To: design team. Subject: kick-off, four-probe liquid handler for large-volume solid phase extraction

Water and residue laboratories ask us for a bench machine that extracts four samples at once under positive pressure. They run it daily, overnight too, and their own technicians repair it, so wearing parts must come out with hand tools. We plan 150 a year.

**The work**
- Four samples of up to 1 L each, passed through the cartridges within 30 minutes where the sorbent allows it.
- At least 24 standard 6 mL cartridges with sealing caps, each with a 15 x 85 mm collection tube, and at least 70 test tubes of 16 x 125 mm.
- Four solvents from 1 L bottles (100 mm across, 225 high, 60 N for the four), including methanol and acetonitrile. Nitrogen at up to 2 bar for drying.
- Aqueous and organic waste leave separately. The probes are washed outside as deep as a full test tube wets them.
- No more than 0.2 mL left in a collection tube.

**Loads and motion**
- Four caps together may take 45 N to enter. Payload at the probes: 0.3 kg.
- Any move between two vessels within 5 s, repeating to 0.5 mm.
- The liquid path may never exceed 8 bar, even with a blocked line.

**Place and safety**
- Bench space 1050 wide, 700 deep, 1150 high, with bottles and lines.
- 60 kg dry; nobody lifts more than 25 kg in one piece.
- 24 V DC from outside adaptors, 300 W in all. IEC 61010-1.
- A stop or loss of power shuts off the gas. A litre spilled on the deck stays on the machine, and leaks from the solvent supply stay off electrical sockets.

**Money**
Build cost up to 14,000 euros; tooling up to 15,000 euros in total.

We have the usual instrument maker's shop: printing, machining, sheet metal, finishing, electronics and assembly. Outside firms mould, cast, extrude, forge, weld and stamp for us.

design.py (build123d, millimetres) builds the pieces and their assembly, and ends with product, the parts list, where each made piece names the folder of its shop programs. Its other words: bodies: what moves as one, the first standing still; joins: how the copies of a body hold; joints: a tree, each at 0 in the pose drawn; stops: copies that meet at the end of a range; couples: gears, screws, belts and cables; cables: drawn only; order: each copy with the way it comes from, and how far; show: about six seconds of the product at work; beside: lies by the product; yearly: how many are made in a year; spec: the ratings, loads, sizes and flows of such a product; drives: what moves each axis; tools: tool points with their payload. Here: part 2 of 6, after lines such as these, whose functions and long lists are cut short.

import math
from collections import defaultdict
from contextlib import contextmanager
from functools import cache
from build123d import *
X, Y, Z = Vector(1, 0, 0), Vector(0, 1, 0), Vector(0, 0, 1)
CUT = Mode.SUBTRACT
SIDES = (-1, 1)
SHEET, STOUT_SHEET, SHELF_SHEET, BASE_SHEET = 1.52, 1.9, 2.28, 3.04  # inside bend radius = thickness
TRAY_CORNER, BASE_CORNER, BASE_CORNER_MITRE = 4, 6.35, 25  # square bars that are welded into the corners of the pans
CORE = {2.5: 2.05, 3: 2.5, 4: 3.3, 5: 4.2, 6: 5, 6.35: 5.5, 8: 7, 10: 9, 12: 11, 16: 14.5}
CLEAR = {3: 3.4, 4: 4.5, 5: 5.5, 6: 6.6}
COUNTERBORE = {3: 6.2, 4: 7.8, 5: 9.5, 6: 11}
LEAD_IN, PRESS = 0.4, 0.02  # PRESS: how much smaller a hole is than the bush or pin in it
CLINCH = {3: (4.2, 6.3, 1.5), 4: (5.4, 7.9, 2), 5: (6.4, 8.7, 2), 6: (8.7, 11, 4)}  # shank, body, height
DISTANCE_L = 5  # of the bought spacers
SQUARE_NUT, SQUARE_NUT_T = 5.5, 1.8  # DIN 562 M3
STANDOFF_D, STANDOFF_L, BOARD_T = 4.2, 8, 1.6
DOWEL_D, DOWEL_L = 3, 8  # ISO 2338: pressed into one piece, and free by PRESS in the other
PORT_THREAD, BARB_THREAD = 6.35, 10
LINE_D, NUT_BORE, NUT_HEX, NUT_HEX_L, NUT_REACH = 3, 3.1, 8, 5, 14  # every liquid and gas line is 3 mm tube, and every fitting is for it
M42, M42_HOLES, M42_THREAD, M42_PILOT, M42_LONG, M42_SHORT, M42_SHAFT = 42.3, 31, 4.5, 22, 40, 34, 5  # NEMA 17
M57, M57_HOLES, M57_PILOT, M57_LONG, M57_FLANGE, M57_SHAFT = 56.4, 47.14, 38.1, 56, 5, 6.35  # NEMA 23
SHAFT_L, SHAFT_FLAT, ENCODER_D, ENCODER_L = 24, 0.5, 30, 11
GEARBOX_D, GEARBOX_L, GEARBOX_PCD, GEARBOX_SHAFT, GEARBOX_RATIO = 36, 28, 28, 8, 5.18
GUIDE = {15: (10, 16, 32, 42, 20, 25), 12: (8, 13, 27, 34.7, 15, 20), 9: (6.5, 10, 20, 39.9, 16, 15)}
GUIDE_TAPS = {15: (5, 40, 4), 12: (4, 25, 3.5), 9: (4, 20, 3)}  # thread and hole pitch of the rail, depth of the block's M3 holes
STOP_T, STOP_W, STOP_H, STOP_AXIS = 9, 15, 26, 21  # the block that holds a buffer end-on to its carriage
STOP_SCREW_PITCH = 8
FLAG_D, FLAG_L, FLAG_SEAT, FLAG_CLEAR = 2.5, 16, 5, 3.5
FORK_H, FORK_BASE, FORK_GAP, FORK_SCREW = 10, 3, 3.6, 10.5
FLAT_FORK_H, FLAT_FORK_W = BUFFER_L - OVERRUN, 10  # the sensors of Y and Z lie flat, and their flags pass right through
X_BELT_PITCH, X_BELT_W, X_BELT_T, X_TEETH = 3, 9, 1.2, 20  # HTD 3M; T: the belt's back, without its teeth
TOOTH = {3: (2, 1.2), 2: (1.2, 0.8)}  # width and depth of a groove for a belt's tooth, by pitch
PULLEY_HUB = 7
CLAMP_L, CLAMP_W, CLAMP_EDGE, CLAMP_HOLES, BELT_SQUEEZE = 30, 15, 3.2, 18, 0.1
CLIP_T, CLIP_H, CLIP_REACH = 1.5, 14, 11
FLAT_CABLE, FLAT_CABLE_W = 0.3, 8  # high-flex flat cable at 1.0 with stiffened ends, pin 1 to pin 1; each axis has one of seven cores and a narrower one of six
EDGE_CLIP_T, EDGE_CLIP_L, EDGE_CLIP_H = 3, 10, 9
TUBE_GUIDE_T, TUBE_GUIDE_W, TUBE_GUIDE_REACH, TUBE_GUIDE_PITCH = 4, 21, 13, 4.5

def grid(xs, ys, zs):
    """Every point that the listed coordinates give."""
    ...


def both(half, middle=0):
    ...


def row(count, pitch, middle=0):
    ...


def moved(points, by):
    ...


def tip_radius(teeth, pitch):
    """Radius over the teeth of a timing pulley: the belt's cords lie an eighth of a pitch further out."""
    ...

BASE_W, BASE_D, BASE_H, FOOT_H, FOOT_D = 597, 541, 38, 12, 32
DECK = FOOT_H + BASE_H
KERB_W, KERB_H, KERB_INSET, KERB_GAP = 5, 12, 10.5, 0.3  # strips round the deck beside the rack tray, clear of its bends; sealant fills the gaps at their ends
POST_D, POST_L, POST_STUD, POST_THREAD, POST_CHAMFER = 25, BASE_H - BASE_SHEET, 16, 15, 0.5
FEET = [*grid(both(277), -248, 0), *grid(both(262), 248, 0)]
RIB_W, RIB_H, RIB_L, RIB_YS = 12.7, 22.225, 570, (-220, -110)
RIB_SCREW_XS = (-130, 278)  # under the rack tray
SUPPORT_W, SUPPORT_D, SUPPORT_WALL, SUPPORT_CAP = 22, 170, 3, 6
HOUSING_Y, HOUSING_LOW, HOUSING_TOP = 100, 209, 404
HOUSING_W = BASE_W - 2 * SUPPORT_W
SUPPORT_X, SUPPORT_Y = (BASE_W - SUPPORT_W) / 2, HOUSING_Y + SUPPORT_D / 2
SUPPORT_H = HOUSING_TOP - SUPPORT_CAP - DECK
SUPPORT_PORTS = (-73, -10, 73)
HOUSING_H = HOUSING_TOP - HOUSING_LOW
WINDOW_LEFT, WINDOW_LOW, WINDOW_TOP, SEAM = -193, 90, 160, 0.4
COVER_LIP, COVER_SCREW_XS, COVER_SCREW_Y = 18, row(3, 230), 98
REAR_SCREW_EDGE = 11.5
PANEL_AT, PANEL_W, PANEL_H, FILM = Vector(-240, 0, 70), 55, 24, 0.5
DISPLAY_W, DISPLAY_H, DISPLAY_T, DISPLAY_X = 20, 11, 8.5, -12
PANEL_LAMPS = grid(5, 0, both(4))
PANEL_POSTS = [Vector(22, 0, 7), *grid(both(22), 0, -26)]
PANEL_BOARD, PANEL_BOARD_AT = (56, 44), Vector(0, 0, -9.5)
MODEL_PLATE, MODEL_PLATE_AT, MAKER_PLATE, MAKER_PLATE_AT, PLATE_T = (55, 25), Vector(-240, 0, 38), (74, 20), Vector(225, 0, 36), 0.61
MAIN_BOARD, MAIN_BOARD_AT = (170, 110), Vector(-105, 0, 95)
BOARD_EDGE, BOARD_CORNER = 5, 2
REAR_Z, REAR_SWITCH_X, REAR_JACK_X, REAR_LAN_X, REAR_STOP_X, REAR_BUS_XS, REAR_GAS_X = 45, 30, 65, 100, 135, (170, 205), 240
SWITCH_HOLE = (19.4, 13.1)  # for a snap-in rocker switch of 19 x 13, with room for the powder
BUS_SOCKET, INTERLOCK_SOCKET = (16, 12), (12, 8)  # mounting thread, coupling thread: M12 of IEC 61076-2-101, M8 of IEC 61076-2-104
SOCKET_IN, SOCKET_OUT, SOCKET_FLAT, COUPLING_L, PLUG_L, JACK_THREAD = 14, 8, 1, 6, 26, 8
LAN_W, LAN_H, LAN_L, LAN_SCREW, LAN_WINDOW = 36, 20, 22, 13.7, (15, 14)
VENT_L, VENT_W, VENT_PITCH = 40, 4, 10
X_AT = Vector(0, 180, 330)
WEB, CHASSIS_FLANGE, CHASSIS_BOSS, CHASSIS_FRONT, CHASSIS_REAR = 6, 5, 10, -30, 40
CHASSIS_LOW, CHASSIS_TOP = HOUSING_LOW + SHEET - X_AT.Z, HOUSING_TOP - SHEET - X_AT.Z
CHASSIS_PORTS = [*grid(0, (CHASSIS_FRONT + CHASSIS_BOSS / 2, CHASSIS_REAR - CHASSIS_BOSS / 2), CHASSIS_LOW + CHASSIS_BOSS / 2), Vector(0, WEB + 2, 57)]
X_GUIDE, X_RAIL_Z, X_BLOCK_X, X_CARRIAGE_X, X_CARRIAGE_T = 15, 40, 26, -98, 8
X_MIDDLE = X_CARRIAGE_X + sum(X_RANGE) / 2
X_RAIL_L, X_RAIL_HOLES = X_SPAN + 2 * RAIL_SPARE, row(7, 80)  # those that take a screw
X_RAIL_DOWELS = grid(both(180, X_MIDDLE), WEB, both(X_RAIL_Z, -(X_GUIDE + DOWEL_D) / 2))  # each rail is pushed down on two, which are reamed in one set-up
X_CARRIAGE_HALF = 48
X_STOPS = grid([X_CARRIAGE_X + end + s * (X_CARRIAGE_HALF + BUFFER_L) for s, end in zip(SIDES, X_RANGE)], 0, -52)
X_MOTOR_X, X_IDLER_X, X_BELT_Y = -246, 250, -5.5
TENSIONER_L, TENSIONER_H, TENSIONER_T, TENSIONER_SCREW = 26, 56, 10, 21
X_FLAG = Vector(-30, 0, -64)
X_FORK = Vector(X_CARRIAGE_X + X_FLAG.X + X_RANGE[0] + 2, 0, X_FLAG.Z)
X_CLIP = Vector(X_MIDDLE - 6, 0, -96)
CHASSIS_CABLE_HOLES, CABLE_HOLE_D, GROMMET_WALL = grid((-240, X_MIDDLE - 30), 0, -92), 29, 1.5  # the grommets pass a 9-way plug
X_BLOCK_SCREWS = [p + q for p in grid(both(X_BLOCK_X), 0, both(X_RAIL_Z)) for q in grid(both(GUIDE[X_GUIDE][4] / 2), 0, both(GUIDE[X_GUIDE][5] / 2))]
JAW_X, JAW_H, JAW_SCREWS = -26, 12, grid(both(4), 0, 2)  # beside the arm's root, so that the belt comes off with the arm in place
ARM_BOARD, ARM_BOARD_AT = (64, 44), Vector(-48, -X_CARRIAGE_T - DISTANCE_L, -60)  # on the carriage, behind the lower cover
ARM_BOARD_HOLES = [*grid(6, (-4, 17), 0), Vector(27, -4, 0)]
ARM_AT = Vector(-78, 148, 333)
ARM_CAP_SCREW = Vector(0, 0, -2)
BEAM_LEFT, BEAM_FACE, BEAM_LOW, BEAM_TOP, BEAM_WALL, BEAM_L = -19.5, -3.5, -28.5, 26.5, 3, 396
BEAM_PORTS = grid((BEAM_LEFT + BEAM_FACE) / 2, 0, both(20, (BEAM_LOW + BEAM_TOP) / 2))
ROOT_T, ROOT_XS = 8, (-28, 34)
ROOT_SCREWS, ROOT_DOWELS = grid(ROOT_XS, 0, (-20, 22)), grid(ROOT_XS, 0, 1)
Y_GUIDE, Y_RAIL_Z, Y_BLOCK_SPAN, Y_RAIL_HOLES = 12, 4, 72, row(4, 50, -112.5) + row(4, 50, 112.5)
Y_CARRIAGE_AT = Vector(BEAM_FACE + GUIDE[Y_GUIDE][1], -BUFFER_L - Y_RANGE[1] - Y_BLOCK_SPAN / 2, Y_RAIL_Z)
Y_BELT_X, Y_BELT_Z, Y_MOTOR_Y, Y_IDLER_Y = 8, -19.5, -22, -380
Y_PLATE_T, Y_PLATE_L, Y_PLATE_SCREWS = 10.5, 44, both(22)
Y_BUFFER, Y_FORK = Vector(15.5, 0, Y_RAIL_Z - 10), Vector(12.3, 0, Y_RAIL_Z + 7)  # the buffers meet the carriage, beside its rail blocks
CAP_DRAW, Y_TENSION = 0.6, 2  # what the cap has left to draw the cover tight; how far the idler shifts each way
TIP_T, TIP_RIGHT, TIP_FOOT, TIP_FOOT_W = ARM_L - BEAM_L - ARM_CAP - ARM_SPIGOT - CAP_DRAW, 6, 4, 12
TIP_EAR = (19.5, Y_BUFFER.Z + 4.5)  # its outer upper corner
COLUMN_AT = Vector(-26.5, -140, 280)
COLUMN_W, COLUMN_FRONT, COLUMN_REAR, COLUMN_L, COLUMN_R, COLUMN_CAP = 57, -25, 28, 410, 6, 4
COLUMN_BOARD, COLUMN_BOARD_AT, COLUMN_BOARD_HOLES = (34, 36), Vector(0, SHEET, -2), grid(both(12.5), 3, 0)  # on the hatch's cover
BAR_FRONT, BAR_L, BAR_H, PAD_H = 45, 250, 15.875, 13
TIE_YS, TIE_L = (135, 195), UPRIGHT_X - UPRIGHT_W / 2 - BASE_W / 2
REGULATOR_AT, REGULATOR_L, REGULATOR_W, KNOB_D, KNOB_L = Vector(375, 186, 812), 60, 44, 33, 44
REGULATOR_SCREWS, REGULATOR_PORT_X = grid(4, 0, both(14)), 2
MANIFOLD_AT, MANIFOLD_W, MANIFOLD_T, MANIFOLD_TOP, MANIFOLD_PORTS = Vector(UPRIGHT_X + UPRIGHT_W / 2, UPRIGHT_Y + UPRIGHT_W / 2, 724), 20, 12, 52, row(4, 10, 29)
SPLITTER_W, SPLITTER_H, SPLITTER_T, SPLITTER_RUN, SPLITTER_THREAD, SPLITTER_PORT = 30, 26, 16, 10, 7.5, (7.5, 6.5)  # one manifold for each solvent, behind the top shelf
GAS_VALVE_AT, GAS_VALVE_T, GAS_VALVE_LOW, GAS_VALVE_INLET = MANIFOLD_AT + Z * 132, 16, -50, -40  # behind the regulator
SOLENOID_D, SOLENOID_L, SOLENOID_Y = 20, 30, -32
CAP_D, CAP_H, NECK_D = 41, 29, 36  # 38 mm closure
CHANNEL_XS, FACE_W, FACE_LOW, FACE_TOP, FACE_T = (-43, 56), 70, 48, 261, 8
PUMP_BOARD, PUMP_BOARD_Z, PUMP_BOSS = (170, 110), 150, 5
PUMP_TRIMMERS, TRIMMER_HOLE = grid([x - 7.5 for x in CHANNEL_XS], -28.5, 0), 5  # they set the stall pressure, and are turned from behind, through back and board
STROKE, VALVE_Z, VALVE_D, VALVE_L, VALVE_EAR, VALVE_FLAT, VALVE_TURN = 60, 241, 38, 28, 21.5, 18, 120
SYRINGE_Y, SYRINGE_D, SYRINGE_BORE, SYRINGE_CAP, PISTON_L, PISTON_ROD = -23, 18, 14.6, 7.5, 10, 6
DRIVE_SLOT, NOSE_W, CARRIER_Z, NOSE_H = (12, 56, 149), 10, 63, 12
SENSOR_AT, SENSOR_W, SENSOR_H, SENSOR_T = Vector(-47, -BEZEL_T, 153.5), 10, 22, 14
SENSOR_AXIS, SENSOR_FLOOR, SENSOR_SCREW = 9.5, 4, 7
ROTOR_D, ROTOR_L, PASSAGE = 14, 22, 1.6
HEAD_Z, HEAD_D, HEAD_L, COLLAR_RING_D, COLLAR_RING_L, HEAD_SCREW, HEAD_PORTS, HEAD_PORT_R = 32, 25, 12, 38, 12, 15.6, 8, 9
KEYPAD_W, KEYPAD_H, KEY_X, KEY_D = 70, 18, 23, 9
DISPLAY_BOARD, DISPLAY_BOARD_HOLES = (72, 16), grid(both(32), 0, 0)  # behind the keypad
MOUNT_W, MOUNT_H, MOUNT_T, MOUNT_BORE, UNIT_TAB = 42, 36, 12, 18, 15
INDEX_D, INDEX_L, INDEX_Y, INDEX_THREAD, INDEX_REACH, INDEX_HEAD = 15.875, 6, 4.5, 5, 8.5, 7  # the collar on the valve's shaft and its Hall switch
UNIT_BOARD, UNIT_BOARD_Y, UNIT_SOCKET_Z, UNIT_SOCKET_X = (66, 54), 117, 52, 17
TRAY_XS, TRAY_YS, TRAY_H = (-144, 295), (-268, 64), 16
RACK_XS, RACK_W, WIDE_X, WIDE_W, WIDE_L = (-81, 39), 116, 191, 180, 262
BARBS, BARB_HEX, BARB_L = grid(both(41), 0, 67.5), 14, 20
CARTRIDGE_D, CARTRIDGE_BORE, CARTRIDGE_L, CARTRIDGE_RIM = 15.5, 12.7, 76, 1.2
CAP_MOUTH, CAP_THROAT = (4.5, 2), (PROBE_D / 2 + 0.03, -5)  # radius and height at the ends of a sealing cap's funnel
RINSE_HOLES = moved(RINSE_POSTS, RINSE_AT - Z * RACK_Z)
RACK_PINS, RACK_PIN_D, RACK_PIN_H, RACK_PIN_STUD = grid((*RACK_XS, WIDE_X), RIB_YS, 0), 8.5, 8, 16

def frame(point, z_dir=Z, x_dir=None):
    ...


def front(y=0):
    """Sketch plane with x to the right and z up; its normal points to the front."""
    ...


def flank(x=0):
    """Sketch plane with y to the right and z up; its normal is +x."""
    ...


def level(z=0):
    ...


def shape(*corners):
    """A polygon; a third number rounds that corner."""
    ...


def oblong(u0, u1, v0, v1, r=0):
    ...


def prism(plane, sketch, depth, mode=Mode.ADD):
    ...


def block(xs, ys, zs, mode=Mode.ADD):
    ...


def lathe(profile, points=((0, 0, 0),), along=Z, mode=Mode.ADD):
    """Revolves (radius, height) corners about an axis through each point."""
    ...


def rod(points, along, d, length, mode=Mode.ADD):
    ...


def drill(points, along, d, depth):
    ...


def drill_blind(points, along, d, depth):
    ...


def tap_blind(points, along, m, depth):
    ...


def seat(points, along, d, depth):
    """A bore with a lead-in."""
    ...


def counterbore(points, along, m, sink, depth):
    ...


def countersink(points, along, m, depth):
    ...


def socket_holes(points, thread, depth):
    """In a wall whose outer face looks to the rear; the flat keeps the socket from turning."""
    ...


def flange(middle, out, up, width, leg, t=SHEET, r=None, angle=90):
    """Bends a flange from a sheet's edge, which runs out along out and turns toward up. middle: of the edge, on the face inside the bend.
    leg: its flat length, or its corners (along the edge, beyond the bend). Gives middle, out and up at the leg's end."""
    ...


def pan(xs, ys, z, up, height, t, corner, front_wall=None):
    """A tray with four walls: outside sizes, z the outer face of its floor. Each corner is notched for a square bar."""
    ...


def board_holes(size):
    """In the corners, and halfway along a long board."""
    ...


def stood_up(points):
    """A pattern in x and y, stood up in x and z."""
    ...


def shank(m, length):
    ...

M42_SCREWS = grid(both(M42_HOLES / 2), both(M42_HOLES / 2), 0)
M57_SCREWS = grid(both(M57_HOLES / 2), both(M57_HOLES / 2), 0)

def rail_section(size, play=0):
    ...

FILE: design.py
def block_holes(size):
    _, height, _, _, along, across = GUIDE[size]
    return grid(both(along / 2), both(across / 2), height)


def make_rail_block(size):
    rail, height, width, length, _, _ = GUIDE[size]
    with BuildPart() as runner:
        block(both(length / 2 - 6), both(width / 2), (0.3 * rail, height))
        block(both(length / 2), both(width / 2 - 0.3), (0.3 * rail, height - 0.3))  # end caps with wipers
        prism(flank(-length / 2), rail_section(size, 0.03), length, CUT)
        drill(block_holes(size), -Z, 3, GUIDE_TAPS[size][2])
    return runner.part


def toothed_wheel(teeth, pitch, width):
    """Teeth about z = 0, between two flanges."""
    r = tip_radius(teeth, pitch)
    with BuildSketch() as rim:
        Circle(r)
        with PolarLocations(r - 0.1 * pitch, teeth, 180 / teeth):
            Circle(0.28 * pitch, mode=CUT)
    prism(level(-width / 2 - 0.5), rim.sketch, width + 1)
    rod(grid(0, 0, (-width / 2 - 1.5, width / 2 + 0.5)), Z, round(2 * r + 1.8 * pitch), 1)


def hub_middle(width):
    return width / 2 + 1.5 + PULLEY_HUB / 2


def make_pulley(teeth, pitch, width, bore):
    with BuildPart() as pulley:
        toothed_wheel(teeth, pitch, width)
        rod([(0, 0, width / 2 + 1.5)], Z, bore + 8, PULLEY_HUB)
        drill([(0, 0, -width)], Z, bore, 3 * width + PULLEY_HUB)
        drill([(0, 0, hub_middle(width))], X, 3, bore + 4)
    return pulley.part


def make_idler(teeth, pitch, width, m):
    with BuildPart() as idler:
        toothed_wheel(teeth, pitch, width)
        drill([(0, 0, -width)], Z, m + 3.1, 2 * width)
        drill([(0, 0, -width / 2)], Z, m + 6.1, width)
    return idler.part


def make_idler_hub(width, m, below):
    """The inner rings and sleeve of an idler."""
    with BuildPart() as hub:
        rod([(0, 0, -below)], Z, m + 3, below + width / 2 + 2)
        rod([(0, 0, 0.05 - width / 2)], Z, m + 6, width - 0.1)
        drill([(0, 0, -below)], Z, m + 0.2, 2 * below + width)
    return hub.part


def make_belt(teeth, pitch, span, width, t):
    """From a pulley at the origin to one at x = span."""
    # Only the belt's back is drawn, and the ends of an open belt as one
    def loop(grow):
        r0, r1 = [tip_radius(n, pitch) + grow for n in teeth]
        lean = math.degrees(math.asin((r0 - r1) / span))
        with BuildSketch() as inside:
            with BuildLine():
                first, second = CenterArc((0, 0), r0, 90 - lean, 180 + 2 * lean), CenterArc((span, 0), r1, lean - 90, 180 - 2 * lean)
                Line(first @ 1, second @ 0)
                Line(second @ 1, first @ 0)
            make_face()
        return inside.sketch
    with BuildPart() as belt:
        prism(level(-width / 2), loop(t), width)
        prism(level(-width / 2), loop(0), width, CUT)
    return belt.part


def make_home_sensor():
    with BuildPart() as fork:
        block((-6, FORK_SCREW + 3.5), both(3), (0, FORK_BASE))
        for s in SIDES:
            block((s * FORK_GAP / 2, s * 6), both(3), (0, FORK_H))
        drill([(FORK_SCREW, 0, 0)], Z, CLEAR[3], FORK_BASE)
    return fork.part


def make_flat_sensor():
    """A slotted sensor that lies on its side."""
    with BuildPart() as fork:
        block((-3, FORK_SCREW + 3.5), both(3.5), (0, FORK_BASE))
        block((-3, 7), both(FLAT_FORK_W / 2), (0, FLAT_FORK_H))
        block((-3, 2), both(FORK_GAP / 2), (0, FLAT_FORK_H), CUT)
        drill([(FORK_SCREW, 0, 0)], Z, CLEAR[3], FORK_BASE)
    return fork.part


# ================================================================ bought electrical parts
def make_socket(thread, coupling):
    """A keyed round panel socket, with a flat on its mounting thread; the panel's face is z = 0."""
    with BuildPart() as socket:
        r, mouth, floor = thread / 2, coupling / 2, SOCKET_OUT - COUPLING_L
        lathe([(0, -SOCKET_IN), (r - 1.5, -SOCKET_IN), (r - 1.5, -9), (r, -9), (r, 0), (r + 2, 0), (r + 2, 3), (mouth + 1.5, 3), (mouth + 1.5, SOCKET_OUT),
               (mouth, SOCKET_OUT), (mouth, floor), (mouth - 1.5, floor), (mouth - 1.5, -2), (0, -2)])
        block(both(0.6), (mouth - 2.3, mouth - 1), (-2, floor))
        block(both(r), (-r, SOCKET_FLAT - r), (-9, 0), CUT)
    return socket.part


def make_round_plug(coupling):
    """Origin on the socket's mouth."""
    with BuildPart() as plug:
        r, tip = coupling / 2, -COUPLING_L - 3.5
        lathe([(0, tip), (r - 1.55, tip), (r - 1.55, 0.2 - COUPLING_L), (r, 0.2 - COUPLING_L), (r, 0), (r + 1.5, 0), (r + 1.5, 9), (r, 9), (r, PLUG_L - 8), (3, PLUG_L), (0, PLUG_L)])
        block(both(0.7), (r - 2.4, r), (tip, 0.2 - COUPLING_L), CUT)
    return plug.part


LAN_SCREWS = grid(both(LAN_SCREW), 0, 0)


def make_network_socket():
    """An RJ45 jack to IEC 60603-7, which is screwed behind its panel; origin on its face."""
    with BuildPart() as jack:
        prism(level(), oblong(*both(LAN_W / 2), *both(LAN_H / 2), 5), -8)
        prism(level(), oblong(*both(LAN_H / 2), *both(LAN_H / 2), 2), -LAN_L)
        prism(level(), shape((-5.95, -5), (5.95, -5), (5.95, 1.9), (3.1, 1.9), (3.1, 4.9), (-3.1, 4.9), (-3.1, 1.9), (-5.95, 1.9)), -14, CUT)
        drill(LAN_SCREWS, -Z, 3, 6)
    return jack.part


def make_index_sensor():
    """Its hexagon sets the gap to the magnet."""
    with BuildPart() as sensor:
        with BuildSketch() as hexagon:
            RegularPolygon(3.5, 6, major_radius=False)
        prism(level(), hexagon.sketch, INDEX_HEAD)
        rod([(0, 0, 0)], -Z, INDEX_THREAD, INDEX_REACH)
    return sensor.part


def make_thin_nut(m, flats, height):
    with BuildPart() as nut:
        with BuildSketch() as hexagon:
            RegularPolygon(flats / 2, 6, major_radius=False)
            Circle(m / 2, mode=CUT)
        prism(level(), hexagon.sketch, height)
    return nut.part


def make_jack():
    with BuildPart() as jack:
        lathe([(0, -13), (3.25, -13), (3.25, -8), (4, -8), (4, 0), (5, 0), (5, 2), (2.8, 2), (2.8, -7), (1, -7), (1, 1), (0, 1)])
    return jack.part


def make_rocker():
    with BuildPart() as switch:
        block(both(9.5), both(6.35), (-11, 0))
        block(both(10.5), both(7.5), (0, 2))
        prism(front(5), shape((-8.3, 2), (8.3, 2), (8.3, 5.1), (-8.3, 3.1)), 10)
        for x in both(3.5):
            block(both(0.4, x), both(2.4), (-17.1, -11))
    return switch.part


@cache
def make_led():
    with BuildPart() as led:
        lathe([(0, 0), (1.9, 0), (1.9, 1), (1.5, 1), (1.5, 5.16, 1.4), (0, 5.16)])
        for x in both(1.25):
            block(both(0.25, x), both(0.25), (-4, 0))
    return led.part


def make_display():
    with BuildPart() as display:
        block(both(DISPLAY_W / 2), both(DISPLAY_H / 2), (0, DISPLAY_T))
    return display.part


def make_keypad():
    with BuildPart() as keypad:
        prism(level(), oblong(*both(KEYPAD_W / 2), *both(KEYPAD_H / 2), 2), FILM)
        lathe([(0, 0), (KEY_D / 2, 0), (KEY_D / 2 - 1, 1), (0, 1)], grid(both(KEY_X), 0, FILM))
        block(both(DISPLAY_W / 2), both(DISPLAY_H / 2), (0, FILM), CUT)
    return keypad.part


# ================================================================ bought liquid parts
PORT_ANGLES = (-90, 30, 150)  # syringe, reservoir side, probe side
PORT_WAYS = [Vector(math.cos(math.radians(a)), math.sin(math.radians(a)), 0) for a in PORT_ANGLES]
PORT_Z, PORT_FLOOR = -SYRINGE_Y - FACE_T, 11


def make_pump_valve():
    """Three ports 120 degrees apart, in the plane z = PORT_Z."""
    with BuildPart() as valve:
        lathe([(0, 0), (VALVE_D / 2, 0), (VALVE_D / 2, VALVE_L - 6), (VALVE_D / 2 - 6, VALVE_L), (0, VALVE_L)])
        with BuildSketch() as ears:
            with Locations((0, -5)):
                SlotCenterToCenter(2 * VALVE_EAR, 12)
        prism(level(), ears.sketch, 8)
        block(both(VALVE_D), (-VALVE_D, -VALVE_FLAT), (0, VALVE_L), CUT)
        drill(grid(both(VALVE_EAR), -5, 0), Z, CLEAR[3], VALVE_L)
        drill(grid(both(VALVE_EAR), -5, 8), Z, COUNTERBORE[3], VALVE_L)
        drill([(0, 0, 0)], Z, 9, 2)
        drill([(0, 0, 2)], Z, ROTOR_D + 0.06, ROTOR_L)
        for way in PORT_WAYS:
            drill([Z * PORT_Z], way, PASSAGE, VALVE_D)
            drill([Z * PORT_Z + way * PORT_FLOOR], way, PORT_THREAD, VALVE_D)
    return valve.part


def d_bore(d, depth, z=0):
    with BuildSketch() as bore:
        Circle(d / 2)
        with Locations((d - SHAFT_FLAT, 0)):
            Rectangle(d, d, mode=CUT)
    prism(level(z), bore.sketch, depth, CUT)


def make_pump_valve_rotor():
    """Its groove joins the syringe to the probe port; after a third of a turn, to the reservoir port; after two thirds, those two ports, so that gas passes by the syringe."""
    with BuildPart() as rotor:
        rod([(0, 0, 2.03)], Z, ROTOR_D, ROTOR_L - 0.06)
        d_bore(M42_SHAFT, SHAFT_L - FACE_T + 0.5)
        groove = Plane(origin=(0, 0, PORT_Z), x_dir=PORT_WAYS[2], z_dir=PORT_WAYS[2].cross(Z)).rotated((0, 0, -8))
        revolve(groove * oblong(ROTOR_D / 2 - 1.5, ROTOR_D, *both(PASSAGE / 2)), Axis.Z, VALVE_TURN + 16, mode=CUT)
    return rotor.part


def nut_heads(points, along):
    """The hexagons of 1/4-28 fittings, bored for their tubes."""
    with BuildSketch() as head:
        RegularPolygon(NUT_HEX / 2, 6, major_radius=False)
        Circle(NUT_BORE / 2, mode=CUT)
    for p in points:
        prism(frame(p, along), head.sketch, NUT_HEX_L)


def make_tube_nut():
    """A flangeless 1/4-28 fitting with its ferrule; origin at its tip."""
    with BuildPart() as nut:
        neck = NUT_REACH - NUT_HEX_L
        lathe([(NUT_BORE / 2, 0), (2.6, 0), (2.6, 1), (PORT_THREAD / 2, 1), (PORT_THREAD / 2, neck), (NUT_BORE / 2, neck)])
        nut_heads([(0, 0, neck)], Z)
    return nut.part


BARREL_L = STROKE + PISTON_L + 1.5


def make_syringe_head():
    """Origin where it seats under the valve."""
    with BuildPart() as head:
        lathe([(PASSAGE / 2, VALVE_FLAT - PORT_FLOOR), (PORT_THREAD / 2, VALVE_FLAT - PORT_FLOOR), (PORT_THREAD / 2, 0), (SYRINGE_D / 2, 0, 1), (SYRINGE_D / 2, -SYRINGE_CAP), (PASSAGE / 2, -SYRINGE_CAP)])
    return head.part


def make_piston():
    """Origin at the rod's end, on the carrier."""
    with BuildPart() as piston:
        top = VALVE_Z - VALVE_FLAT - SYRINGE_CAP - STROKE - 0.5 - CARRIER_Z - NOSE_H
        r = SYRINGE_BORE / 2 - 0.02
        lathe([(0, 0), (PISTON_ROD / 2, 0), (PISTON_ROD / 2, top - PISTON_L), (r, top - PISTON_L), (r, top, 0.8), (0, top)])
        drill([(0, 0, 0)], Z, 3, 8)
    return piston.part


def make_thumb_screw():
    with BuildPart() as screw:
        lathe([*shank(3, NOSE_H + 6), (1.5, 0), (3, 0), (3, 2), (5, 2), (5, 7, 0.8), (0, 7)])
    return screw.part


def make_pressure_sensor():
    """A flow-through cell with a 1/4-28 flat-bottom port at each end; screws and lead enter from behind."""
    with BuildPart() as sensor:
        prism(level(), oblong(*both(SENSOR_W / 2), *both(SENSOR_H / 2), 1.5), SENSOR_T)
        drill(grid(0, both(SENSOR_SCREW), 0), Z, 3, 5)
        drill([(0, -SENSOR_H / 2, SENSOR_AXIS)], Y, PASSAGE, SENSOR_H)
        for s in SIDES:
            drill([(0, s * SENSOR_FLOOR, SENSOR_AXIS)], Y * s, PORT_THREAD, SENSOR_H)
    return sensor.part


HEAD_WAYS = [Vector(math.cos(a), math.sin(a), 0) for a in (2 * math.pi * k / HEAD_PORTS for k in range(HEAD_PORTS))]
HEAD_HOLES = [way * HEAD_PORT_R for way in HEAD_WAYS]
SOLVENT_PORTS, GAS_PORT, SAMPLE_PORT = (0, 1, 2, 3), 4, 6  # the other two are plugged, until further samples take them
HEAD_NUT_D, HEAD_NUT_L, HEAD_NUT_SEAT = 5, 5, 6


def make_selector_body():
    with BuildPart() as body:
        lathe([(5, 0), (COLLAR_RING_D / 2, 0), (COLLAR_RING_D / 2, COLLAR_RING_L, 1), (HEAD_PORT_R + 2.05, COLLAR_RING_L), (HEAD_PORT_R + 2.05, 2), (5, 2)])
        counterbore(grid(both(HEAD_SCREW), 0, COLLAR_RING_L), -Z, 3, 4, COLLAR_RING_L)
    return body.part


def make_selector_head():
    """Eight inlets round the common port. Each has a headless M5 nut for 3 mm tube, which a split key turns from the front, or a plug."""
    with BuildPart() as head:
        nuts, top = moved([Vector(), *HEAD_HOLES], Z * HEAD_L), HEAD_L + HEAD_NUT_L
        piped = [Vector(), *[HEAD_HOLES[k] for k in (*SOLVENT_PORTS, GAS_PORT, SAMPLE_PORT)]]
        lathe([(0, 0), (HEAD_D / 2, 0), (HEAD_D / 2, HEAD_L, 0.8), (0, HEAD_L)])
        rod(nuts, Z, HEAD_NUT_D, HEAD_NUT_L)
        for p in nuts:
            block(both(HEAD_NUT_D / 2 + 0.1, p.X), both(0.5, p.Y), (top - 1.2, top), CUT)
        drill([Vector(), *HEAD_HOLES], Z, PASSAGE, HEAD_NUT_SEAT)
        drill(moved(piped, Z * HEAD_NUT_SEAT), Z, NUT_BORE, top)
    return head.part


def make_selector_rotor():
    with BuildPart() as rotor:
        rod([(0, 0, 2.03)], Z, 2 * HEAD_PORT_R + 4, COLLAR_RING_L - 2.05)
        d_bore(GEARBOX_SHAFT, SHAFT_L - 2 - MOUNT_T - SHEET + 0.5)
        prism(level(COLLAR_RING_L), oblong(-0.8, HEAD_PORT_R + 0.8, *both(0.8), 0.7), -1.2, CUT)
    return rotor.part


def make_barb():
    """A drain fitting for 6 mm hose; origin under its hexagon."""
    # Its taper thread M10 x 1, which seals, is drawn parallel
    with BuildPart() as barb:
        with BuildSketch() as hexagon:
            RegularPolygon(BARB_HEX / 2, 6, major_radius=False)
        prism(level(), hexagon.sketch, 6)
        lathe([(0, -8), (BARB_THREAD / 2, -8), (BARB_THREAD / 2, 0), (3.4, 6), (3.4, 10), (4.2, 10), (3.4, 15), (4.2, 15), (3.2, BARB_L), (0, BARB_L)])
        drill([(0, 0, -8)], Z, 4.5, BARB_L + 8)
    return barb.part


GAS_IN, GAS_OUT = grid(REGULATOR_PORT_X, (REGULATOR_W / 2, -REGULATOR_W / 2 - 3), 0)


def make_regulator():
    """Its axis is x; gas enters at the rear and leaves at the front, and the gauge port points down."""
    with BuildPart() as body:
        prism(flank(-REGULATOR_L / 2), oblong(*both(REGULATOR_W / 2), *both(REGULATOR_W / 2), 5), REGULATOR_L)
        prism(level(-REGULATOR_W / 2), oblong(-26, 25, *both(17), 6), -11)
        rod([(0, 0, -REGULATOR_W / 2)], -Z, 30, 15)
        rod([GAS_OUT], Y, 24, 3)
        drill([GAS_OUT], Y, BARB_THREAD, 9)
        drill([GAS_IN], -Y, BARB_THREAD, 9)
        drill(moved(REGULATOR_SCREWS, Y * REGULATOR_W / 2), -Y, 4, 9)
        drill([X * REGULATOR_L / 2], -X, 10.1, 12)
    return body.part


def make_regulator_knob():
    with BuildPart() as knob:
        lathe([(0, 0), (KNOB_D / 2 - 1, 0), (KNOB_D / 2 - 1, 9), (KNOB_D / 2, 9), (KNOB_D / 2, KNOB_L, 3), (0, KNOB_L)])
        rod([(0, 0, 0)], -Z, 10, 11)
        with BuildSketch() as flutes:
            with PolarLocations(KNOB_D / 2 + 0.6, 16):
                Circle(1.4)
        prism(level(14), flutes.sketch, KNOB_L, CUT)
    return knob.part


def make_gas_elbow():
    with BuildPart() as elbow:
        lathe([(0, -8), (BARB_THREAD / 2, -8), (BARB_THREAD / 2, 0), (7, 0), (7, 16, 3), (0, 16)])
        rod([(0, 0, 9)], Y, 9, 14)
        drill([(0, 0, -8)], Z, 5, 20)
        drill([(0, 0, 9)], Y, NUT_BORE, 21)
    return elbow.part


GAS_VALVE_PORTS = Vector(-MANIFOLD_W / 2, GAS_VALVE_INLET, GAS_VALVE_T / 2), Vector(0, GAS_VALVE_LOW, MANIFOLD_T / 2)


def make_gas_valve():
    """Drawn without current: its spring holds the seat shut between the inlet, at the front, and the outlet below. Origin under its screw."""
    with BuildPart() as valve:
        inlet, outlet = GAS_VALVE_PORTS
        prism(level(), oblong(*both(MANIFOLD_W / 2), GAS_VALVE_LOW, 10, 2), MANIFOLD_T)
        prism(level(), oblong(*both(MANIFOLD_W / 2), GAS_VALVE_LOW, -10, 2), GAS_VALVE_T)
        lathe([(0, 0), (SOLENOID_D / 2 - 2, 0), (SOLENOID_D / 2, 2), (SOLENOID_D / 2, SOLENOID_L, 2), (0, SOLENOID_L)], [(0, SOLENOID_Y, GAS_VALVE_T)])
        nut_heads([inlet], -X)
        nut_heads([outlet], -Y)
        drill([(0, 0, 0)], Z, CLEAR[6], MANIFOLD_T)
        drill([inlet], X, PASSAGE, 6)
        drill([outlet], Y, PASSAGE, 6)
    return valve.part


def make_gas_manifold():
    """An inlet on top and four outlets at the rear, with their nuts; origin under its screw."""
    with BuildPart() as manifold:
        outlets, inlet = grid(MANIFOLD_W / 2, MANIFOLD_PORTS, MANIFOLD_T / 2), Vector(0, MANIFOLD_TOP, MANIFOLD_T / 2)
        prism(level(), oblong(*both(MANIFOLD_W / 2), -10, MANIFOLD_TOP, 2), MANIFOLD_T)
        nut_heads(outlets, X)
        nut_heads([inlet], Y)
        drill([(0, 0, 0)], Z, CLEAR[6], MANIFOLD_T)
        drill([inlet], -Y, 2, MANIFOLD_TOP - MANIFOLD_PORTS[0] + 2)
        drill(outlets, -X, PASSAGE, MANIFOLD_W / 2)
    return manifold.part


def make_solvent_manifold():
    """An inlet on top and an outlet for each selection valve, with their nuts; origin on the face that its screw enters."""
    with BuildPart() as manifold:
        (u, v), inlet = SPLITTER_PORT, Vector(0, SPLITTER_H / 2, SPLITTER_RUN)
        outlets = grid(both(u), both(v), SPLITTER_T)
        prism(level(), oblong(*both(SPLITTER_W / 2), *both(SPLITTER_H / 2), 2), SPLITTER_T)
        nut_heads(outlets, Z)
        nut_heads([inlet], Y)
        drill([(0, 0, 0)], Z, 4, SPLITTER_THREAD)
        drill([inlet], -Y, 2.4, inlet.Y + v + 2)
        drill(grid(-u - 2, both(v), SPLITTER_RUN), X, 2, 2 * u + 4)
        drill(outlets, -Z, PASSAGE, SPLITTER_T - SPLITTER_RUN)
    return manifold.part


def make_bottle(d, height):
    with BuildPart() as bottle:
        r, neck, top = d / 2, NECK_D / 2, height - 2
        shoulder, throat, ring = height - 72, height - 50, height - CAP_H - 9
        lathe([(0, 0), (r, 0, 9), (r, shoulder, 14), (neck - 2, throat + 4, 8), (neck - 2, ring), (neck + 3, ring), (neck + 3, ring + 3), (neck, ring + 3), (neck, top),
               (neck - 3.5, top), (neck - 3.5, throat + 3, 9), (r - 1.5, shoulder - 1, 12.5), (r - 1.5, 2, 7.5), (0, 2)])
    return bottle.part


def make_bottle_cap():
    """Origin on its top."""
    with BuildPart() as cap:
        lathe([(1.7, 0), (CAP_D / 2, 0, 2.5), (CAP_D / 2, -CAP_H), (NECK_D / 2, -CAP_H), (NECK_D / 2, -2), (1.7, -2)])
        with BuildSketch() as ribs:
            with PolarLocations(CAP_D / 2 + 3.6, 16):
                Circle(4)
        prism(level(), ribs.sketch, 5 - CAP_H, CUT)
    return cap.part


def make_cartridge():
    """A 6 mL barrel with a Luer tip; origin under its rim."""
    with BuildPart() as cartridge:
        r, bore, end = CARTRIDGE_D / 2, CARTRIDGE_BORE / 2, 11 - CARTRIDGE_L
        lathe([(bore, CARTRIDGE_RIM), (r + 1, CARTRIDGE_RIM), (r + 1, 0), (r, 0), (r, end + 2), (2.1, end), (2, -CARTRIDGE_L), (1, -CARTRIDGE_L), (1, end + 1.5), (bore, end + 3)])
    return cartridge.part


def make_sealing_cap():
    with BuildPart() as cap:
        bore = CARTRIDGE_BORE / 2  # the lip that closes on the probe is drawn open
        bead = [(bore, -4), (bore + 0.05, -4.5), (bore + 0.05, -5.5), (bore, -6)]
        lathe([CAP_MOUTH, (CARTRIDGE_D / 2, CAP_MOUTH[1]), (CARTRIDGE_D / 2, 0), (bore, 0), *bead, (bore - 0.3, -8), (CAP_THROAT[0], -8), CAP_THROAT])
    return cap.part


@cache
def make_test_tube(d, length, end=3):
    with BuildPart() as tube:
        lathe([(0, 0), (d / 2, 0, end), (d / 2, length), (d / 2 - 0.9, length), (d / 2 - 0.9, 0.9, end - 0.9), (0, 0.9)])
    return tube.part


# ================================================================ base and X housing
def make_base():
    with BuildPart() as base:
        pan(both(BASE_W / 2), both(BASE_D / 2), 0, -Z, BASE_H, BASE_SHEET, BASE_CORNER)
        drill(FEET, -Z, 6, BASE_SHEET)
        drill(grid(both(SUPPORT_X), [SUPPORT_Y + y for y in SUPPORT_PORTS], 0), -Z, CLEAR[5], BASE_SHEET)
        drill(RACK_PINS, -Z, CLEAR[5], BASE_SHEET)
        drill(RINSE_HOLES, -Z, CLINCH[5][0], BASE_SHEET)
        countersink(grid(RIB_SCREW_XS, RIB_YS, 0), -Z, 3, BASE_SHEET)
        for s in SIDES:
            drill(grid(s * BASE_W / 2, TIE_YS, PAD_H + BAR_H / 2 - DECK), X * -s, CLINCH[6][0], BASE_SHEET)
    return base.part


KERB_X, KERB_Y = BASE_W / 2 - KERB_INSET, BASE_D / 2 - KERB_INSET
KERBS = {  # both ends of each strip's middle line
    "Front kerb": (Vector(-KERB_X - KERB_W / 2, -KERB_Y, 0), Vector(TRAY_XS[0] - KERB_GAP, -KERB_Y, 0)),
    "Left kerb": (Vector(-KERB_X, KERB_W / 2 + KERB_GAP - KERB_Y, 0), Vector(-KERB_X, HOUSING_Y - KERB_GAP, 0)),
    "Rear kerb": (Vector(KERB_GAP - HOUSING_W / 2, KERB_Y, 0), Vector(HOUSING_W / 2 - KERB_GAP, KERB_Y, 0)),
    "Right kerb": (Vector(KERB_X, TRAY_YS[1] + KERB_GAP, 0), Vector(KERB_X, HOUSING_Y - KERB_GAP, 0)),
}


def make_kerb(name):
    """Origin under its first end."""
    start, end = KERBS[name]
    with BuildPart() as kerb:
        block((0, (end - start).length), both(KERB_W / 2), (0, KERB_H))
    return kerb.part


BASE_CORNER_FALL = math.tan(math.radians(BASE_CORNER_MITRE))
BASE_CORNER_L = BASE_H - BASE_CORNER * BASE_CORNER_FALL


def make_base_corner():
    """Origin under its axis. Its top falls from the deck toward +x and +y, with the bends."""
    with BuildPart() as corner:
        block(both(BASE_CORNER / 2), both(BASE_CORNER / 2), (0, BASE_H + 1))
        split(bisect_by=Plane(Z * BASE_CORNER_L, z_dir=(BASE_CORNER_FALL, BASE_CORNER_FALL, 1)), keep=Keep.BOTTOM)
    return corner.part


def make_foot_post():
    with BuildPart() as post:
        r = POST_D / 2
        lathe([(CORE[6] / 2, 0), (r - POST_CHAMFER, 0), (r, POST_CHAMFER), (r, POST_L - POST_CHAMFER), (r - POST_CHAMFER, POST_L), (CORE[6] / 2, POST_L)])
        drill([(0, 0, 0)], Z, 6, POST_THREAD)
        drill([(0, 0, POST_L)], -Z, 6, POST_THREAD)
    return post.part


def make_base_rib():
    with BuildPart() as rib:
        block(both(RIB_L / 2), both(RIB_W / 2), (-RIB_H, 0))
        tap_blind(grid((*RACK_XS, WIDE_X), 0, 0), -Z, 5, 13)
        tap_blind(grid(RIB_SCREW_XS, 0, 0), -Z, 3, 10)
    return rib.part


def support_section():
    with BuildSketch() as section:
        RectangleRounded(SUPPORT_W, SUPPORT_D, 1.5)
        for a, b in zip(SUPPORT_PORTS, SUPPORT_PORTS[1:]):
            add(oblong(*both(SUPPORT_W / 2 - SUPPORT_WALL), a + 5, b - 5, 2), mode=CUT)
        for y in both(SUPPORT_PORTS[-1] + 7):
            add(oblong(*both(SUPPORT_W / 2 - SUPPORT_WALL), *both(2, y), 1), mode=CUT)
        with Locations(*[(0, y) for y in SUPPORT_PORTS]):
            Circle(CORE[5] / 2, mode=CUT)
    return section.sketch


SUPPORT_SHIFT = Vector(0, X_AT.Y - SUPPORT_Y, X_AT.Z - DECK)
JACK_SCREW = Vector(0, WEB + TENSIONER_T / 2, 10)


def make_support(side):
    """Screws enter through the outer wall and bear on the inner one."""
    with BuildPart() as support:
        prism(level(), support_section(), SUPPORT_H)
        drill(grid(0, SUPPORT_PORTS, 0), Z, 5, 20)
        drill(grid(0, SUPPORT_PORTS[::2], SUPPORT_H), -Z, 5, 14)
        outside = SUPPORT_SHIFT + X * side * SUPPORT_W / 2
        drill(moved(CHASSIS_PORTS, outside), X * -side, COUNTERBORE[5], SUPPORT_WALL)
        drill(moved(CHASSIS_PORTS, outside), X * -side, CLEAR[5], SUPPORT_W)
        if side > 0:
            drill([JACK_SCREW + outside], -X, COUNTERBORE[4], SUPPORT_WALL)
            drill([JACK_SCREW + outside], -X, CLEAR[4], SUPPORT_W)
    return support.part


def make_support_cap():
    with BuildPart() as cap:
        prism(level(), oblong(*both(SUPPORT_W / 2), *both(SUPPORT_D / 2), 1.5), SUPPORT_CAP)
        countersink(grid(0, SUPPORT_PORTS[::2], SUPPORT_CAP), -Z, 5, SUPPORT_CAP)
    return cap.part

def chassis_section():
    """An I-beam with screw ports at the tips of its lower flange and high on its web."""
    floor, boss, roof = CHASSIS_LOW + CHASSIS_FLANGE, CHASSIS_LOW + CHASSIS_BOSS, CHASSIS_TOP - CHASSIS_FLANGE
    a, b, bulge, (under, over) = CHASSIS_FRONT + CHASSIS_BOSS, CHASSIS_REAR - CHASSIS_BOSS, CHASSIS_PORTS[2].Y + CHASSIS_BOSS / 2, both(CHASSIS_BOSS / 2, CHASSIS_PORTS[2].Z)
    with BuildSketch() as section:
        add(shape((0, floor, 2), (a, floor, 1.5), (a, boss, 3), (CHASSIS_FRONT, boss, 3), (CHASSIS_FRONT, CHASSIS_LOW, 1), (CHASSIS_REAR, CHASSIS_LOW, 1), (CHASSIS_REAR, boss, 3), (b, boss, 3),
                  (b, floor, 1.5), (WEB, floor, 2), (WEB, under, 2), (bulge, under, 3), (bulge, over, 3), (WEB, over, 2), (WEB, roof, 2), (CHASSIS_REAR, roof, 1), (CHASSIS_REAR, CHASSIS_TOP, 1),
                  (CHASSIS_FRONT, CHASSIS_TOP, 1), (CHASSIS_FRONT, roof, 1), (0, roof, 2)))
        with Locations(*[(p.Y, p.Z) for p in CHASSIS_PORTS]):
            Circle(CORE[5] / 2, mode=CUT)
    return section.sketch


X_RAIL_SCREWS = grid([X_MIDDLE + x for x in X_RAIL_HOLES], WEB, both(X_RAIL_Z))
X_MOTOR_SCREWS = [Vector(X_MOTOR_X + p.X, WEB, p.Y) for p in M57_SCREWS]
TENSIONER_SCREWS = grid(X_IDLER_X, WEB, both(TENSIONER_SCREW))
COVER_SCREWS = grid(COVER_SCREW_XS, HOUSING_Y + COVER_SCREW_Y - X_AT.Y, 0)


def stop_screws(at, facing, wall):
    """Behind the wall that carries a buffer block."""
    return [at - facing * STOP_T / 2 + facing.cross(Y) * side + Y * wall for side in both(STOP_SCREW_PITCH / 2)]


def make_buffer_block():
    """Origin on its foot, at the face that carries the buffer."""
    with BuildPart() as stop_block:
        prism(flank(), oblong(*both(STOP_W / 2), 0, STOP_H, 1), -STOP_T)
        drill([(0, 0, STOP_AXIS)], -X, 4, STOP_T)
        tap_blind(grid(-STOP_T / 2, both(STOP_SCREW_PITCH / 2), 0), Z, 3, 10)
    return stop_block.part


def make_x_chassis():
    with BuildPart() as chassis:
        prism(flank(-HOUSING_W / 2), chassis_section(), HOUSING_W)
        for s in SIDES:
            drill(moved(CHASSIS_PORTS, X * s * HOUSING_W / 2), X * -s, 5, 16)
        drill(X_RAIL_SCREWS, -Y, CLEAR[5], WEB)
        drill([(X_MOTOR_X, WEB, 0)], -Y, M57_PILOT + 0.1, WEB)
        drill(X_RAIL_DOWELS, -Y, DOWEL_D - PRESS, WEB)
        drill(X_MOTOR_SCREWS + TENSIONER_SCREWS, -Y, 4, WEB)
        for s, at in zip(SIDES, X_STOPS):
            drill(stop_screws(at, X * -s, WEB), -Y, CLEAR[3], WEB)
        drill([X_FORK - Z * FORK_SCREW, X_CLIP], Y, 3, WEB)
        drill(CHASSIS_CABLE_HOLES, Y, CABLE_HOLE_D, WEB)
        prism(front(), oblong(*both(17, X_IDLER_X), *both(14), 8), -WEB, CUT)
        drill(moved(COVER_SCREWS, Z * CHASSIS_LOW), Z, 4, CHASSIS_FLANGE)
        drill(moved(COVER_SCREWS, Z * CHASSIS_TOP), -Z, 4, CHASSIS_FLANGE)
    return chassis.part


def make_tensioner():
    """Carries the X idler; a screw through the right support draws it along its slots."""
    with BuildPart() as tensioner:
        prism(front(), oblong(*both(TENSIONER_L / 2), *both(TENSIONER_H / 2), 3), -TENSIONER_T)
        for z in both(TENSIONER_SCREW):
            prism(front(), oblong(*both(6), *both(2.3, z), 2.2), -TENSIONER_T, CUT)
        drill([(0, 0, 0)], Y, 4, TENSIONER_T)
        drill([(TENSIONER_L / 2, TENSIONER_T / 2, JACK_SCREW.Z)], -X, 4, 16)
        drill_blind([(TENSIONER_L / 2, TENSIONER_T / 2, JACK_SCREW.Z)], -X, CORE[4], 18)
    return tensioner.part


ARM_ON_CARRIAGE = Vector(ARM_AT.X - X_AT.X - X_CARRIAGE_X, 0, ARM_AT.Z - X_AT.Z)
ARM_BOARD_POSTS = moved(stood_up(ARM_BOARD_HOLES), ARM_BOARD_AT)


def make_x_carriage():
    """Origin on the face that the rail blocks carry."""
    with BuildPart() as carriage:
        half = X_CARRIAGE_HALF
        prism(front(), shape((-half, -70, 4), (half, -70, 4), (half, -32, 7), (61, -25, 4), (61, 36, 4), (half, 43, 7), (half, 58, 4), (-half, 58, 4)), X_CARRIAGE_T)
        counterbore(moved(X_BLOCK_SCREWS + moved(JAW_SCREWS, X * JAW_X), -Y * X_CARRIAGE_T), Y, 3, 3.5, X_CARRIAGE_T)
        drill(moved(ROOT_SCREWS, ARM_ON_CARRIAGE), -Y, 4, X_CARRIAGE_T)
        drill(moved(ROOT_DOWELS, ARM_ON_CARRIAGE), -Y, DOWEL_D - PRESS, X_CARRIAGE_T)
        drill([X_FLAG], -Y, FLAG_D - PRESS, X_CARRIAGE_T)
        drill([(0, 0, X_FLAG.Z)], -Y, 3, X_CARRIAGE_T)
        drill(moved(ARM_BOARD_POSTS, Y * DISTANCE_L), Y, 3, X_CARRIAGE_T)
    return carriage.part


X_BELT_GAP = X_BELT_T - BELT_SQUEEZE
X_BELT_TOP = tip_radius(X_TEETH, X_BELT_PITCH) + X_BELT_GAP
JAW_CLAMP_Y = GUIDE[X_GUIDE][1] + X_BELT_Y - X_BELT_W / 2 - 2.7


def tooth_grooves(plane, pitch, length, clamp=CLAMP_L):
    """Across a belt clamp; each ends on the plane's x axis and runs along its y."""
    width, depth = TOOTH[pitch]
    with BuildSketch() as grooves:
        with Locations(*[(x, length / 2) for x in row(clamp // pitch, pitch)]):
            SlotOverall(abs(length), width, rotation=90)
    prism(plane, grooves.sketch, -depth, CUT)


def make_x_jaw():
    """The teeth of the belt's two ends lie in the grooves of its step; the clamp plate squeezes their backs."""
    with BuildPart() as jaw:
        depth, step = GUIDE[X_GUIDE][1] - 0.8, GUIDE[X_GUIDE][1] + X_BELT_Y - X_BELT_W / 2 - 0.2
        block(both(CLAMP_L / 2), (0, depth), (X_BELT_TOP - JAW_H - 2, X_BELT_TOP))
        block(both(CLAMP_L / 2), (step, depth), (X_BELT_TOP - X_BELT_GAP, X_BELT_TOP), CUT)
        tooth_grooves(frame((0, step + 0.1, X_BELT_TOP - X_BELT_GAP)), X_BELT_PITCH, 2 * X_BELT_W)
        tap_blind(JAW_SCREWS, Y, 3, 7)
        tap_blind(grid(both(CLAMP_HOLES / 2), JAW_CLAMP_Y, X_BELT_TOP), -Z, 3, 7.5)
    return jaw.part


def make_belt_clamp(length=CLAMP_L, holes=CLAMP_HOLES):
    """Origin between its screws."""
    with BuildPart() as clamp:
        prism(level(), oblong(*both(length / 2), -CLAMP_EDGE, CLAMP_W - CLAMP_EDGE, 1.5), SHEET)
        drill(grid(both(holes / 2), 0, 0), Z, CLEAR[3], SHEET)
    return clamp.part


def make_cable_clip():
    with BuildPart() as clip:
        block(both(4), (-4, CLIP_REACH + CLIP_T), (0, CLIP_T))
        block(both(4), (CLIP_REACH - 2 - CLIP_T, CLIP_REACH + CLIP_T), (0, CLIP_H))
        block(both(4), (CLIP_REACH - 2, CLIP_REACH), (CLIP_T, CLIP_H - 1), CUT)
        drill([(0, 0, 0)], Z, CLEAR[3], CLIP_T)
    return clip.part


def make_edge_clip():
    """Holds two flat cables on edge."""
    with BuildPart() as clip:
        block(both(EDGE_CLIP_T / 2), both(EDGE_CLIP_L / 2), (0, EDGE_CLIP_H))
        block(both(FLAT_CABLE + 0.02), both(EDGE_CLIP_L / 2), (EDGE_CLIP_H - FLAT_CABLE_W, EDGE_CLIP_H), CUT)
    return clip.part


GUIDE_EYES = grid(row(4, TUBE_GUIDE_PITCH), -TUBE_GUIDE_REACH, 0)


def make_tube_guide():
    """Four eyes for the probes' lines; origin under its screw."""
    with BuildPart() as tube_guide:
        prism(level(), oblong(*both(TUBE_GUIDE_W / 2), -TUBE_GUIDE_REACH - 4, 5, 3), TUBE_GUIDE_T)
        drill([(0, 0, 0)], Z, CLEAR[3], TUBE_GUIDE_T)
        drill(GUIDE_EYES, Z, LINE_D + 0.3, TUBE_GUIDE_T)
    return tube_guide.part


COVER_W = HOUSING_W - 0.6
REAR_FACE = SUPPORT_D - SHEET


def housing_cover(z, up, face):
    """The lid or floor of the X housing, with its front and the lip for the rear panel."""
    inner = Vector(0, 0, z) + up * SHEET
    block(both(COVER_W / 2), (2 * SHEET, REAR_FACE - 2 * SHEET), (z, inner.Z))
    flange(inner + Y * 2 * SHEET, -Y, up, COVER_W, face)
    flange(inner + Y * (REAR_FACE - 2 * SHEET), Y, up, COVER_W, COVER_LIP - 2 * SHEET)
    drill(grid(COVER_SCREW_XS, COVER_SCREW_Y, z), up, CLEAR[4], SHEET)
    drill(moved(grid(COVER_SCREW_XS, REAR_FACE, z), up * REAR_SCREW_EDGE), -Y, CLINCH[3][0], SHEET)


def make_upper_cover():
    with BuildPart() as cover:
        half, band, cheek = COVER_W / 2, HOUSING_H - WINDOW_TOP - 2 * SHEET, HOUSING_H - WINDOW_LOW - SEAM - 2 * SHEET
        housing_cover(HOUSING_H, -Z, [(-half, 0), (half, 0), (half, band), (WINDOW_LEFT, band, 1), (WINDOW_LEFT, cheek), (-half, cheek)])
    return cover.part


def make_lower_cover():
    with BuildPart() as cover:
        housing_cover(0, Z, WINDOW_LOW - 2 * SHEET)
        block(both(DISPLAY_W / 2 + 0.3, PANEL_AT.X + DISPLAY_X), (0, SHEET), both(DISPLAY_H / 2 + 0.3, PANEL_AT.Z), CUT)
        drill(moved(PANEL_LAMPS, PANEL_AT), Y, 4.2, SHEET)
        drill(moved(PANEL_POSTS, PANEL_AT), Y, STANDOFF_D, SHEET)
    return cover.part


MAIN_POSTS = moved(stood_up(board_holes(MAIN_BOARD)), MAIN_BOARD_AT)
REAR_SCREWS = grid(COVER_SCREW_XS, 0, (REAR_SCREW_EDGE, HOUSING_H - REAR_SCREW_EDGE))
REAR_LAN, REAR_STOP, REAR_GAS, *REAR_BUSES = grid((REAR_LAN_X, REAR_STOP_X, REAR_GAS_X, *REAR_BUS_XS), 0, REAR_Z)


def vents(y, xs, z, depth, length=VENT_L):
    with BuildSketch() as slots:
        with Locations(*[(x, z) for x in xs]):
            SlotOverall(length, VENT_W, rotation=90)
    prism(front(y), slots.sketch, depth, CUT)


def make_rear_panel():
    """Origin on its outer face."""
    with BuildPart() as panel:
        prism(front(), oblong(*both(COVER_W / 2), 1, HOUSING_H - 1, 2), SHEET)
        drill(REAR_SCREWS, -Y, CLEAR[3], SHEET)
        drill(MAIN_POSTS, -Y, STANDOFF_D, SHEET)
        drill([(REAR_JACK_X, 0, REAR_Z)], -Y, JACK_THREAD + 0.2, SHEET)
        block(both(SWITCH_HOLE[0] / 2, REAR_SWITCH_X), (-SHEET, 0), both(SWITCH_HOLE[1] / 2, REAR_Z), CUT)
        prism(frame(REAR_LAN, -Y), oblong(*both(LAN_WINDOW[0] / 2), *both(LAN_WINDOW[1] / 2), 1), SHEET, CUT)
        drill(moved(LAN_SCREWS, REAR_LAN), -Y, CLEAR[3], SHEET)
        socket_holes([REAR_STOP, REAR_GAS], INTERLOCK_SOCKET[0], SHEET)
        socket_holes(REAR_BUSES, BUS_SOCKET[0], SHEET)
        vents(0, row(6, VENT_PITCH, -235), 60, SHEET)
        vents(0, row(16, VENT_PITCH, 110), 145, SHEET)
    return panel.part


def make_panel_film():
    with BuildPart() as film:
        prism(level(), oblong(*both(PANEL_W / 2), *both(PANEL_H / 2), 1.5), FILM)
        block(both(DISPLAY_W / 2, DISPLAY_X), both(DISPLAY_H / 2), (0, FILM), CUT)
        drill([(p.X, p.Z, 0) for p in PANEL_LAMPS], Z, 3.2, FILM)
    return film.part


def make_name_plate(size):
    with BuildPart() as plate:
        prism(level(), oblong(*both(size[0] / 2), *both(size[1] / 2), 1.5), PLATE_T)
    return plate.part


def make_board(size, holes=None):
    with BuildPart() as board:
        prism(level(), oblong(*both(size[0] / 2), *both(size[1] / 2), BOARD_CORNER), BOARD_T)
        drill(holes or board_holes(size), Z, 3.2, BOARD_T)
    return board.part


PANEL_BOARD_HOLES = [Vector(p.X - PANEL_BOARD_AT.X, PANEL_BOARD_AT.Z - p.Z, 0) for p in PANEL_POSTS]


def make_main_board():
    return make_board(MAIN_BOARD)


def make_panel_board():
    return make_board(PANEL_BOARD, PANEL_BOARD_HOLES)


def make_arm_board():
    return make_board(ARM_BOARD, ARM_BOARD_HOLES)


def make_column_board():
    return make_board(COLUMN_BOARD, COLUMN_BOARD_HOLES)


def make_display_board():
    return make_board(DISPLAY_BOARD, DISPLAY_BOARD_HOLES)


def make_pump_board():
    return make_board(PUMP_BOARD, board_holes(PUMP_BOARD) + PUMP_TRIMMERS)


def make_selector_board():
    return make_board(UNIT_BOARD)


# ================================================================ Y arm
def beam_section():
    with BuildSketch() as section:
        add(oblong(BEAM_LEFT, BEAM_FACE, BEAM_LOW, BEAM_TOP, 1))
        add(oblong(BEAM_LEFT + BEAM_WALL, BEAM_FACE - BEAM_WALL - 1, BEAM_PORTS[0].Z + 5, BEAM_PORTS[1].Z - 5, 2), mode=CUT)
        with Locations(*[(p.X, p.Z) for p in BEAM_PORTS]):
            Circle(CORE[5] / 2, mode=CUT)
    return section.sketch


Y_RAIL_SCREWS = grid(BEAM_LEFT, [y - BEAM_L / 2 for y in Y_RAIL_HOLES], Y_RAIL_Z)


def make_y_beam():
    with BuildPart() as beam:
        prism(front(), beam_section(), BEAM_L)
        drill(BEAM_PORTS, -Y, 5, 22)
        drill(moved(BEAM_PORTS, -Y * BEAM_L), Y, 5, 14)
        drill(Y_RAIL_SCREWS, X, COUNTERBORE[4], BEAM_WALL)
        drill(Y_RAIL_SCREWS, X, CLEAR[4], BEAM_FACE - BEAM_LEFT)
    return beam.part


Y_PLATE_AT = Vector(Y_BELT_X, Y_MOTOR_Y, BEAM_LOW - Y_PLATE_T)
Y_PLATE_BOLTS = grid([Y_BELT_X + x for x in Y_PLATE_SCREWS], 0, BEAM_LOW - Y_PLATE_T / 2)


def make_y_root():
    with BuildPart() as root:
        prism(front(), oblong(-34, 40, Y_PLATE_AT.Z, 33, 4), -ROOT_T)
        countersink(moved(BEAM_PORTS, Y * ROOT_T), -Y, 5, ROOT_T)
        countersink(moved(Y_PLATE_BOLTS, Y * ROOT_T), -Y, 4, ROOT_T)
        drill(ROOT_SCREWS, Y, CLEAR[4], ROOT_T)
        seat(ROOT_DOWELS, Y, DOWEL_D + PRESS, ROOT_T)
        drill([Y_BUFFER], Y, 4, ROOT_T)
        drill([Y_FORK + X * FORK_SCREW], Y, 3, ROOT_T)
        drill([Y_FORK], Y, FLAG_CLEAR, ROOT_T)
    return root.part


def make_y_motor_plate():
    """Origin on the motor's face."""
    with BuildPart() as plate:
        prism(level(), oblong(*both(27), -Y_PLATE_L - Y_MOTOR_Y, -Y_MOTOR_Y, 1), Y_PLATE_T)
        seat([(0, 0, 0)], Z, M42_PILOT + 0.1, Y_PLATE_T)
        counterbore(moved(M42_SCREWS, Z * Y_PLATE_T), -Z, 3, 4.5, Y_PLATE_T)
        tap_blind(grid(Y_PLATE_SCREWS, -Y_MOTOR_Y, Y_PLATE_T / 2), -Y, 4, 9)
    return plate.part


Y_IDLER_AT = Vector(Y_BELT_X, Y_IDLER_Y + BEAM_L, BEAM_LOW + TIP_FOOT)


def make_y_tip():
    """Origin on the beam's end. The idler slides along its foot to tension the belt, and is clamped by a square nut from below."""
    with BuildPart() as tip:
        ear, ledge = TIP_EAR
        prism(front(), shape((BEAM_LEFT, BEAM_LOW, 2), (ear, BEAM_LOW, 2), (ear, ledge, 2), (TIP_RIGHT, ledge, 5), (TIP_RIGHT, BEAM_TOP, 3), (BEAM_LEFT, BEAM_TOP, 2)), TIP_T)
        block(both(TIP_FOOT_W / 2, Y_BELT_X), (0, Y_IDLER_AT.Y + 10), (BEAM_LOW, Y_IDLER_AT.Z))
        counterbore(moved(BEAM_PORTS, -Y * TIP_T), Y, 5, 6, TIP_T)
        drill([Y_BUFFER], -Y, 4, TIP_T)
        drill([ARM_CAP_SCREW], -Y, 3, TIP_T)
        for width, straight, depth in ((CLEAR[3], 0, TIP_FOOT), (SQUARE_NUT + 0.3, SQUARE_NUT, SQUARE_NUT_T + 0.1)):
            with BuildSketch() as slot:
                SlotCenterToCenter(straight + 2 * Y_TENSION, width, rotation=90)
            prism(frame(Y_IDLER_AT - Z * TIP_FOOT), slot.sketch, depth, CUT)
    return tip.part


COLUMN_ON_CARRIAGE = COLUMN_AT - ARM_AT - Y_CARRIAGE_AT
Y_NECK_T = COLUMN_ON_CARRIAGE.X - COLUMN_W / 2
